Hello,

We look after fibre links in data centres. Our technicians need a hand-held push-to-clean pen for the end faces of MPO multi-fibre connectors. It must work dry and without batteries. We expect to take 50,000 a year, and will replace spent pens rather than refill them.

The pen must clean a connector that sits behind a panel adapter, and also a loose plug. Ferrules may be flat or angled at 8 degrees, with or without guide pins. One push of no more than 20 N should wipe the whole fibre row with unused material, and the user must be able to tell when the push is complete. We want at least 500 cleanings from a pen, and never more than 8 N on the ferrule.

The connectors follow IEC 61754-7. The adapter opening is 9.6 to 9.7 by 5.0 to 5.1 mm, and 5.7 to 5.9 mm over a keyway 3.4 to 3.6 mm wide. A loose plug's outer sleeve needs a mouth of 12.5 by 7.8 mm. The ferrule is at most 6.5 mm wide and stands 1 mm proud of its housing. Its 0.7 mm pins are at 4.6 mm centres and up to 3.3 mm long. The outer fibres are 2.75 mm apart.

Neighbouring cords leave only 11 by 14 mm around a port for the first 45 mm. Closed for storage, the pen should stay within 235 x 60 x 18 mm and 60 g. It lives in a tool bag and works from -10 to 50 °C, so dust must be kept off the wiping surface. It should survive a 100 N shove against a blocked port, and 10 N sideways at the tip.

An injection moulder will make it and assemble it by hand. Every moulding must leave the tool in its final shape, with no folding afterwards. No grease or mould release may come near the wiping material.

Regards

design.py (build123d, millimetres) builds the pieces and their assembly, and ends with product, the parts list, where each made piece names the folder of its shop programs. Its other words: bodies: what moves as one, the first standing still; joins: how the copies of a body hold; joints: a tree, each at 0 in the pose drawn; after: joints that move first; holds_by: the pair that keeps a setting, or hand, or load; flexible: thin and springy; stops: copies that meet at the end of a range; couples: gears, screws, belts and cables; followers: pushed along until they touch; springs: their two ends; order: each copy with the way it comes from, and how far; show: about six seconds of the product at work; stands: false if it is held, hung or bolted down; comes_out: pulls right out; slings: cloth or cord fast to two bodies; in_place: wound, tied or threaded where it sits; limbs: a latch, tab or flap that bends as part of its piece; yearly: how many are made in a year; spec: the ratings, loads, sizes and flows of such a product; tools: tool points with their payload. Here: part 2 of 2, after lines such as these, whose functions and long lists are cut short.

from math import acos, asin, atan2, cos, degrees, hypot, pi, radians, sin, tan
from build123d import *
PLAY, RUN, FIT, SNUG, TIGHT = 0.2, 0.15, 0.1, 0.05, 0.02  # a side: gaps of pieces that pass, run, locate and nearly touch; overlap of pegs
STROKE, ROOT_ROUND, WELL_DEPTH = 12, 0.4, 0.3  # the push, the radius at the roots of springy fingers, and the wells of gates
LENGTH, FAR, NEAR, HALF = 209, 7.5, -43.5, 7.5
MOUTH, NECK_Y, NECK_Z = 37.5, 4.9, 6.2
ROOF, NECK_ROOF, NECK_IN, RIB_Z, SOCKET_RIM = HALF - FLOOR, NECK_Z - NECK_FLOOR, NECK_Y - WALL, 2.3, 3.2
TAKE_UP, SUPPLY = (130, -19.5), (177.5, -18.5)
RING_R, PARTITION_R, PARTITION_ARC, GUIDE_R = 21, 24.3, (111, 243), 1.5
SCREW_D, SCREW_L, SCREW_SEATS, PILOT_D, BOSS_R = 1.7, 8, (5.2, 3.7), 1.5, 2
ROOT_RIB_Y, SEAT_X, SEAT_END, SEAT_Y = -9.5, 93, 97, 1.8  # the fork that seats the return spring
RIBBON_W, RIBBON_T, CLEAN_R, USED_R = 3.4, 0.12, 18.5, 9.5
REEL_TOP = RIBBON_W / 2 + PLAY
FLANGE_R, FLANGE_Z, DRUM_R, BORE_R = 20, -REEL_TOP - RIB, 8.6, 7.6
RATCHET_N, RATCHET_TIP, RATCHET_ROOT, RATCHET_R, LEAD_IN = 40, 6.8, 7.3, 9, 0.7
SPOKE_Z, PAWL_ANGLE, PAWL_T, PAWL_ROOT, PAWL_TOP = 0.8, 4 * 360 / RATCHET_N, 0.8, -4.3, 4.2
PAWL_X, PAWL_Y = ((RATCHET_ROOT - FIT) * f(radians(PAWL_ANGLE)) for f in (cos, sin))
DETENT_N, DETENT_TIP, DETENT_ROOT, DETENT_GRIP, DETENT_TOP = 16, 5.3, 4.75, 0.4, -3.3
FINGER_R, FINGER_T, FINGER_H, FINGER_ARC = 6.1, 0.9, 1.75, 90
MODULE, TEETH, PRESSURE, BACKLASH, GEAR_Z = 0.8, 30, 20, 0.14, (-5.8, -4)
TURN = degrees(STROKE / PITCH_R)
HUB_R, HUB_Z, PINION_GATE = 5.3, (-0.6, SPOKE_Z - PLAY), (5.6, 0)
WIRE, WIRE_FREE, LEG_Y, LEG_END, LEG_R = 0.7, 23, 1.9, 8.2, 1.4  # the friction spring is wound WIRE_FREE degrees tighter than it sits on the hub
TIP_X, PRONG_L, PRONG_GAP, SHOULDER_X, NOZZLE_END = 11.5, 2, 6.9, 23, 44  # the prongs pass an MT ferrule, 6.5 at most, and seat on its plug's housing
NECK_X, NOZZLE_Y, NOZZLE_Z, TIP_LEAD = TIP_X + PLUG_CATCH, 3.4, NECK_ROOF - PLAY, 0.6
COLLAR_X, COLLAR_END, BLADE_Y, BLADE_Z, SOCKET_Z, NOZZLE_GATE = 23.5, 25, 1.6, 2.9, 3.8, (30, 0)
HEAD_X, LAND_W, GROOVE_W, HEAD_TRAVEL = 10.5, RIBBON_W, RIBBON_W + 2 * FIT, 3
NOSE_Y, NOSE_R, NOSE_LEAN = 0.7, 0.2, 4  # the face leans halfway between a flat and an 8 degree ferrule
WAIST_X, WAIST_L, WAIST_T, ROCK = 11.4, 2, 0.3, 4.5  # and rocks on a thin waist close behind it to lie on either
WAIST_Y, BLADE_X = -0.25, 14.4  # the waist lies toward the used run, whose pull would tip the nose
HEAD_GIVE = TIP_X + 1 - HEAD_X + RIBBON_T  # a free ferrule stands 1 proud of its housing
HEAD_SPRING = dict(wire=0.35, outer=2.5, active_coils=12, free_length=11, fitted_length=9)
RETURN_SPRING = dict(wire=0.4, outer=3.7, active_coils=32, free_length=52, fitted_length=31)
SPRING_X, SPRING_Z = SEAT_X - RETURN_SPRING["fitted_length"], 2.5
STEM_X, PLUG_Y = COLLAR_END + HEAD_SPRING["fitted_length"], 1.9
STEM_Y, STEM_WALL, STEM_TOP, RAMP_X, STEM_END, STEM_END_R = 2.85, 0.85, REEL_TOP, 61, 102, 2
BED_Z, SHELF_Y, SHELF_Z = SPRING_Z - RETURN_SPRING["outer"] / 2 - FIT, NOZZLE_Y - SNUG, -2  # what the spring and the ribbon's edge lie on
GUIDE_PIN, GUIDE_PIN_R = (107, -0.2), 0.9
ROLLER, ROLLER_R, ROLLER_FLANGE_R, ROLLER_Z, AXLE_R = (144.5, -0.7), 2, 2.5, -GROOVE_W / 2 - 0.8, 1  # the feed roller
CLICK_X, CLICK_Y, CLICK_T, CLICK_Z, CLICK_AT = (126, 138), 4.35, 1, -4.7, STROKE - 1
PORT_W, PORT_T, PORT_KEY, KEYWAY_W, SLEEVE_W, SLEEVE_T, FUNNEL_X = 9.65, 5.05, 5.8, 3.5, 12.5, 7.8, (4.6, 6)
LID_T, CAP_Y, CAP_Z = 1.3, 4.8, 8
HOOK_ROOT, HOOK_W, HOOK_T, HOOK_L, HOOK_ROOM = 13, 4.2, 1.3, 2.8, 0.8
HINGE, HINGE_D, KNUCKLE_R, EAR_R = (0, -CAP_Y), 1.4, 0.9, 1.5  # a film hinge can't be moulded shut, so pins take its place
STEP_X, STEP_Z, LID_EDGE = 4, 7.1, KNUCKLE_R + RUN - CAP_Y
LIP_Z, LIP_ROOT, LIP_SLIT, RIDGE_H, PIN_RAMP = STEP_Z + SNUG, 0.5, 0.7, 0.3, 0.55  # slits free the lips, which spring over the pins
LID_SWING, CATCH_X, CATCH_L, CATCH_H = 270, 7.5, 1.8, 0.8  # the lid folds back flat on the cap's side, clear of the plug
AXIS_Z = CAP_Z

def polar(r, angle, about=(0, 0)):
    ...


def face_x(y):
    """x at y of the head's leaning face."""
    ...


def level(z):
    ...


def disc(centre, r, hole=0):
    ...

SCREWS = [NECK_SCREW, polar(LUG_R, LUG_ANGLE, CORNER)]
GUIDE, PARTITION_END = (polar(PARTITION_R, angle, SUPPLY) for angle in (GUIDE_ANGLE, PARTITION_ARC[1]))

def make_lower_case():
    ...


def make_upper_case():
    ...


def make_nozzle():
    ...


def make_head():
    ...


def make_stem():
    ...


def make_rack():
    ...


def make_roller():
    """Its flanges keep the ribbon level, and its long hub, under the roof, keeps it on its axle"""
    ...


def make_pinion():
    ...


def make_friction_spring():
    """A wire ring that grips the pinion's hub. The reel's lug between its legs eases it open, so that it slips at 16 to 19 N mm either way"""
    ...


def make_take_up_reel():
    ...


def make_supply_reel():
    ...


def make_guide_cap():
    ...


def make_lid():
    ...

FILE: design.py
def make_ribbon():
    """The run from the clean roll, over the head and round the feed roller to the used roll."""
    t, r = RIBBON_T, 10
    out = [(RAMP_X, STEM_Y - r, r), (STEM_X, PLUG_Y - r + TIGHT, r)]  # guides are x, y and radius; a negative radius turns right
    guides = [(*SUPPLY, CLEAN_R), (*GUIDE, GUIDE_R), *out, *[(face_x(y) + NOSE_R, y, NOSE_R) for y in (NOSE_Y, -NOSE_Y)], *[(x, -y, r) for x, y, r in out[::-1]],
              (STEM_END - STEM_END_R, STEM_END_R - STEM_Y, STEM_END_R), (*GUIDE_PIN, -GUIDE_PIN_R - t), (*ROLLER, -ROLLER_R - t), (*TAKE_UP, USED_R)]
    headings = [degrees(atan2(y1 - y0, x1 - x0) - asin((r1 - r0) / hypot(x1 - x0, y1 - y0))) for (x0, y0, r0), (x1, y1, r1) in zip(guides, guides[1:])]
    headings = [headings[0] - 10, *headings, headings[-1] + 10]
    with BuildPart() as ribbon:
        with BuildSketch():
            with BuildLine():
                sides = [[TangentArc(*[polar(r + d, h - 90, (x, y)) for h in (h0, h1)], tangent=polar(1, h0))
                          for (x, y, r), h0, h1 in zip(guides, headings, headings[1:])] for d in (0, t)]
                for arcs in sides:
                    for a, b in zip(arcs, arcs[1:]):
                        Line(a @ 1, b @ 0)
                Line(*[arcs[0] @ 0 for arcs in sides])
                Line(*[arcs[-1] @ 1 for arcs in sides])
            make_face()
        extrude(amount=RIBBON_W / 2, both=True)
    return ribbon.part


def make_roll(r):
    with BuildPart() as roll:
        with BuildSketch():
            disc((0, 0), r, DRUM_R)
        extrude(amount=RIBBON_W / 2, both=True)
    return roll.part


def make_spring(outer, wire, fitted_length, **_):
    with BuildPart() as spring:
        with BuildSketch():
            disc((0, 0), outer / 2, outer / 2 - wire)
        extrude(amount=fitted_length)
    return spring.part

def make_screw():
    """Pan-head screw for plastics, with a cross recess."""
    r = SCREW_D / 2
    with BuildPart() as screw:
        with BuildSketch(Plane.XZ):
            Polygon((0, -SCREW_L), (0.15, -SCREW_L), (r, 1.4 - SCREW_L), (r, 0), (1.6, 0), (1.6, 0.8), (1.1, 1.4), (0, 1.4), align=None)
        revolve(axis=Axis.Z)
        with BuildSketch(level(1.4)):
            Rectangle(1.8, 0.45)
            Rectangle(0.45, 1.8)
        extrude(amount=-0.8, mode=Mode.SUBTRACT)
    return screw.part


if __name__ == "__main__":
    pen, along_x, screw = Pos(0, 0, AXIS_Z), Rot(0, 90, 0), make_screw()
    assembly = Compound(children=[
        pen * make_lower_case(),  # Lower case-1
        pen * make_upper_case(),  # Upper case-1
        *[pen * Pos(x, y, z) * screw for (x, y), z in zip(SCREWS, SCREW_SEATS)],  # Screw
        pen * make_nozzle(),  # Nozzle-1
        pen * make_stem(),  # Stem-1
        pen * make_rack(),  # Rack-1
        pen * Pos(*ROLLER) * make_roller(),  # Feed roller-1
        pen * make_head(),  # Head-1
        pen * Pos(COLLAR_END, 0, 0) * along_x * make_spring(**HEAD_SPRING),  # Head spring-1
        pen * Pos(SPRING_X, 0, SPRING_Z) * along_x * make_spring(**RETURN_SPRING),  # Return spring-1
        pen * Pos(*TAKE_UP) * make_pinion(),  # Pinion-1
        pen * Pos(*TAKE_UP, HUB_Z[0] + WIRE / 2) * make_friction_spring(),  # Friction spring-1
        pen * Pos(*TAKE_UP) * make_take_up_reel(),  # Take-up reel-1
        pen * Pos(*SUPPLY) * make_supply_reel(),  # Supply reel-1
        pen * Pos(*SUPPLY) * make_roll(CLEAN_R),  # Clean roll-1
        pen * Pos(*TAKE_UP) * make_roll(USED_R),  # Used roll-1
        pen * make_ribbon(),  # Ribbon-1
        pen * make_guide_cap(),  # Guide cap-1
        pen * make_lid(),  # Lid-1
    ])


def at(x, y=0, z=0):
    """A point of the pen's frame in the product's."""
    return [x, y, z + AXIS_Z]


def made(folder, material, finish):
    return {"folder": folder, "material": material, "finish": finish}


def woven(part, grams):
    return {"bought": f"woven polyester cleaning ribbon {RIBBON_W} x {RIBBON_T}, {part}", "material": "fabric", "finish": "white fabric", "grams": grams}


def limb(name, piece, box, root, axis, swing):
    return {"name": name, "of": piece, "box": list(zip(*map(sorted, box))), "at": at(*root), "axis": axis, "range": swing}


def limb_pair(name, piece, centre, box, root, swing):
    """Two springy fingers that lie opposite on a wheel."""
    return [limb(f"{name} {k}", piece, [[s * v for v in box[0]], [s * v for v in box[1]], box[2]], (centre[0] + s * root[0], centre[1] + s * root[1], root[2]), Z, swing)
            for k, s in ((1, 1), (2, -1))]


X, Z, FROM_ABOVE, FROM_FRONT = [1, 0, 0], [0, 0, 1], {"from": [0, 0, 1], "travel": 25}, {"from": [-1, 0, 0], "travel": 40}
BLUE, FROSTED, BLACK, WHITE = "clear #0596f0", "frosted clear #eeeef2", "black plastic", "white plastic"
CAP_OFF, TAB_LIFT = 22, 9
WIND = 5 * 360 / RATCHET_N  # what the take-up reel gains in a stroke while the pen is new
SUPPLY_TURN, ROLL = WIND * USED_R / CLEAN_R, -WIND * USED_R / ROLLER_R

product = {
    "name": "MPO fibre cleaning pen",
    "yearly": 50000,
    "pieces": {
        "Lower case": made("lower_case", "PC", BLUE),
        "Upper case": made("upper_case", "PC", BLUE),
        "Nozzle": made("nozzle", "acetal (POM)", BLACK),
        "Stem": made("stem", "acetal (POM)", WHITE),
        "Rack": made("rack", "acetal (POM)", BLACK),
        "Feed roller": made("feed_roller", "PA6", BLACK),
        "Head": made("head", "PP", WHITE),
        "Pinion": made("pinion", "PA6", BLACK),
        "Friction spring": made("friction_spring", "stainless spring steel 301", "stainless steel") | {"flexible": True},
        "Take-up reel": made("take_up_reel", "acetal (POM)", BLACK),
        "Supply reel": made("supply_reel", "ABS", BLACK),
        "Guide cap": made("guide_cap", "PP", FROSTED),
        "Lid": made("lid", "PP", FROSTED),
        "Head spring": made("head_spring", "stainless steel 304", "stainless steel"),
        "Return spring": made("return_spring", "spring steel", "steel"),
        "Clean roll": woven("7 m wound", 2.7),  # one length of ribbon, its ends taped to the drums, drawn as three pieces
        "Ribbon": woven("0.33 m threaded", 0.2),
        "Used roll": woven("0.43 m of leader wound", 0.2),
        "Screw": {"bought": f"TAPPING {SCREW_D}x{SCREW_L}"},
    },
    "bodies": {
        "case": ["Lower case-1", "Upper case-1"],
        "slider": ["Nozzle-1", "Stem-1", "Rack-1"],  # the rack follows the stem by its dowel, with 0.2 of play
        "head": ["Head-1"],
        "roller": ["Feed roller-1"],
        "pinion": ["Pinion-1"],
        "take-up": ["Take-up reel-1", "Friction spring-1", "Used roll-1"],
        "supply": ["Supply reel-1", "Clean roll-1"],
        "cap": ["Guide cap-1"],
        "lid": ["Lid-1"],
    },
    "joins": [["Upper case-1", "Lower case-1", "snap"], ["Upper case-1", "Lower case-1", "press"], ["Nozzle-1", "Stem-1", "snap"], ["Lid-1", "Guide cap-1", "snap"],
              ["Clean roll-1", "Supply reel-1", "linked"], ["Used roll-1", "Take-up reel-1", "linked"]],
    "joints": [
        {"name": "push", "type": "slide", "on": "case", "moves": "slider", "at": at(MOUTH), "axis": X, "range": [0, STROKE]},
        {"name": "head", "type": "slide", "on": "slider", "moves": "head", "at": at(COLLAR_X), "axis": X, "range": [0, HEAD_TRAVEL]},
        {"name": "roller", "type": "hinge", "on": "slider", "moves": "roller", "at": at(*ROLLER), "axis": Z},
        {"name": "pinion", "type": "hinge", "on": "case", "moves": "pinion", "at": at(*TAKE_UP), "axis": Z},
        {"name": "slip", "type": "hinge", "on": "pinion", "moves": "take-up", "at": at(*TAKE_UP), "axis": Z, "holds_by": ["Friction spring-1", "Pinion-1"]},
        {"name": "supply", "type": "hinge", "on": "case", "moves": "supply", "at": at(*SUPPLY), "axis": Z, "holds_by": ["Supply reel-1", "Lower case-1"]},
        {"name": "cap", "type": "slide", "on": "slider", "moves": "cap", "at": at(SHOULDER_X), "axis": [-1, 0, 0], "range": [0, CAP_OFF], "comes_out": True,
         "holds_by": ["Guide cap-1", "Nozzle-1"]},
        {"name": "lid", "type": "hinge", "on": "cap", "moves": "lid", "at": at(*HINGE), "axis": Z, "range": [0, LID_SWING], "after": {"tab": TAB_LIFT},
         "holds_by": ["Lid-1", "Guide cap-1"]},
    ],
    "stops": [{"joint": joint, "at": value, "between": pair} for joint, value, *pair in (
        ("push", 0, "Stem-1", "Lower case-1"), ("push", STROKE, "Stem-1", "Lower case-1"), ("head", 0, "Head-1", "Nozzle-1"), ("head", HEAD_TRAVEL, "Head-1", "Stem-1"),
        ("cap", 0, "Guide cap-1", "Nozzle-1"), ("lid", 0, "Lid-1", "Guide cap-1"), ("lid", LID_SWING, "Lid-1", "Guide cap-1"))],
    "couples": [{"follows": "pinion", "drive": "push", "ratio": -TURN / STROKE, "between": ["Pinion-1", "Rack-1"]}],
    "limbs": [
        limb("click", "Rack-1", [(CLICK_X[0] + FIT, CLICK_X[1] + 3), (SHELF_Y + SNUG, FAR), (-ROOF, SHELF_Z + FIT)], (CLICK_X[0] + FIT, CLICK_Y, GEAR_Z[1]), Z, [-5.5, 0]),
        limb("nose", "Head-1", [(HEAD_X - 1, WAIST_X + WAIST_L / 2), (-2, 2), (-2, 2)], (WAIST_X + WAIST_L / 2, WAIST_Y, 0), Z, [-ROCK, ROCK]),
        *limb_pair("pawl", "Take-up reel-1", TAKE_UP, [(PAWL_ROOT + FIT, 5.9), (2.9, 4.6), (REEL_TOP - FIT, PAWL_TOP + FIT)], (PAWL_ROOT + FIT, PAWL_Y - PAWL_T / 2, RIB_Z + LEAD_IN), [-5.5, 0]),
        *limb_pair("drag", "Supply reel-1", SUPPLY, [(-0.8, 6.7), (PLAY, 6.7), (-ROOF, DETENT_TOP + SNUG)], (FINGER_R, PLAY, DETENT_TOP - 1), [-5, 0]),
        *[limb(f"hook {k}", "Guide cap-1", [(HOOK_ROOT + FIT, SHOULDER_X), (-2.4, 2.4), (s * 4, s * 6.4)], (HOOK_ROOT + FIT, 0, s * (PORT_W + HOOK_T) / 2), [0, -s, 0], [0, 4.5])
          for k, s in ((1, 1), (2, -1))],
        limb("tab", "Lid-1", [(LID_T + FIT, SHOULDER_X), (CAP_Y - CATCH_H - FIT, 10), (-CAP_Z - 1, CAP_Z + 1)], (LID_T + FIT, CAP_Y + SNUG + LID_T / 2, 0), Z, [0, TAB_LIFT]),
        *[limb(f"ear {k}", "Lid-1", [(-2, STEP_X), (-7, LIP_ROOT - FIT), (s * (LIP_Z - RIDGE_H - FIT), s * 9)], (STEP_X / 2, LIP_ROOT - FIT, s * (LIP_Z + CAP_Z) / 2), [-s, 0, 0], [0, 9])
          for k, s in ((1, 1), (2, -1))],
    ],

    "followers": [
        {"joint": "click", "between": ["click", "Lower case-1"], "toward": 1},  # as on the push; it returns along the cam's other side
        *[{"joint": f"{name} {k}", "between": [f"{name} {k}", track], "toward": way} for k in (1, 2)
          for name, track, way in (("pawl", "Upper case-1", 1), ("drag", "Lower case-1", 1), ("hook", "Nozzle-1", -1), ("ear", "Guide cap-1", -1))],
    ],
    "slings": [["Ribbon-1", "case", "slider"]],  # it is fast to the reels only, slides over the slider and follows the head
    "springs": [
        {"copy": "Return spring-1", "from": ["slider", at(SPRING_X, 0, SPRING_Z)], "to": ["case", at(SEAT_X, 0, SPRING_Z)]},
        {"copy": "Head spring-1", "from": ["head", at(COLLAR_END)], "to": ["slider", at(STEM_X)]},
    ],
    "order": [
        {"put": ["Lower case-1"]}, {"put": ["Rack-1"], **FROM_ABOVE}, {"put": ["Pinion-1", "Feed roller-1"], **FROM_ABOVE}, {"put": ["Friction spring-1"], **FROM_ABOVE},
        {"put": ["Take-up reel-1", "Supply reel-1"], **FROM_ABOVE}, {"put": ["Clean roll-1"], **FROM_ABOVE},  # it is wound on its reel beforehand
        {"group": "tip", "steps": [{"put": ["Stem-1"]}, {"put": ["Head spring-1"], **FROM_FRONT}, {"put": ["Head-1"], **FROM_FRONT},
                                   {"put": ["Ribbon-1"], "in_place": "threaded"}, {"put": ["Nozzle-1"], **FROM_FRONT}, {"put": ["Return spring-1"], "from": X, "travel": 45}]},
        {"put": ["@tip"], **FROM_ABOVE}, {"put": ["Used roll-1"], "in_place": "wound"},
        {"put": ["Upper case-1"], **FROM_ABOVE}, {"put": ["Screw-1", "Screw-2"], **FROM_ABOVE},
        {"group": "cap", "steps": [{"put": ["Guide cap-1"]}, {"put": ["Lid-1"], **FROM_FRONT}]}, {"put": ["@cap"], **FROM_FRONT},
    ],
    "show": [
        {"move": {"tab": TAB_LIFT}, "seconds": 0.2}, {"move": {"lid": LID_SWING}, "seconds": 0.7},
        {"move": {"head": HEAD_GIVE, "nose": NOSE_LEAN, "push": STROKE, "slip": TURN, "roller": ROLL}, "seconds": 0.8},
        {"move": {"head": 0, "nose": 0, "push": 0, "slip": WIND, "supply": SUPPLY_TURN}, "seconds": 0.7},
        {"move": {"lid": 0}, "seconds": 0.5}, {"move": {"tab": 0}, "seconds": 0.1}, {"move": {"cap": CAP_OFF}, "seconds": 0.8},
        {"move": {"head": HEAD_GIVE, "nose": -NOSE_LEAN, "push": STROKE, "slip": WIND + TURN, "roller": 2 * ROLL}, "seconds": 0.8},
        {"move": {"head": 0, "nose": 0, "push": 0, "slip": 2 * WIND, "supply": 2 * SUPPLY_TURN}, "seconds": 0.7},
        {"move": {"cap": 0}, "seconds": 0.7},
    ],
    "stands": False,  # held in the hand
    "spec": {
        "size": [LENGTH, FAR - NEAR, 2 * CAP_Z], "grams": 52,  # without the ears of the lid's hinge
        "mates": [["Nozzle-1", "MPO plug"], ["Guide cap-1", "MPO adapter"]],  # the plug's housing without its sleeve, the adapter's bore without a latch for the plug
        "swap": {"pull": X, "grip": "Upper case-1", "tools": False},
        "work": [{"drive": "push", "by": "hand", "out": "pinion", "travel": TURN, "newtons": 20}],
        "loads": [{"joint": "push", "newtons": 100}, {"on": "Nozzle-1", "newtons": 10, "way": Z, "at": at(NECK_X)}],
    },
}
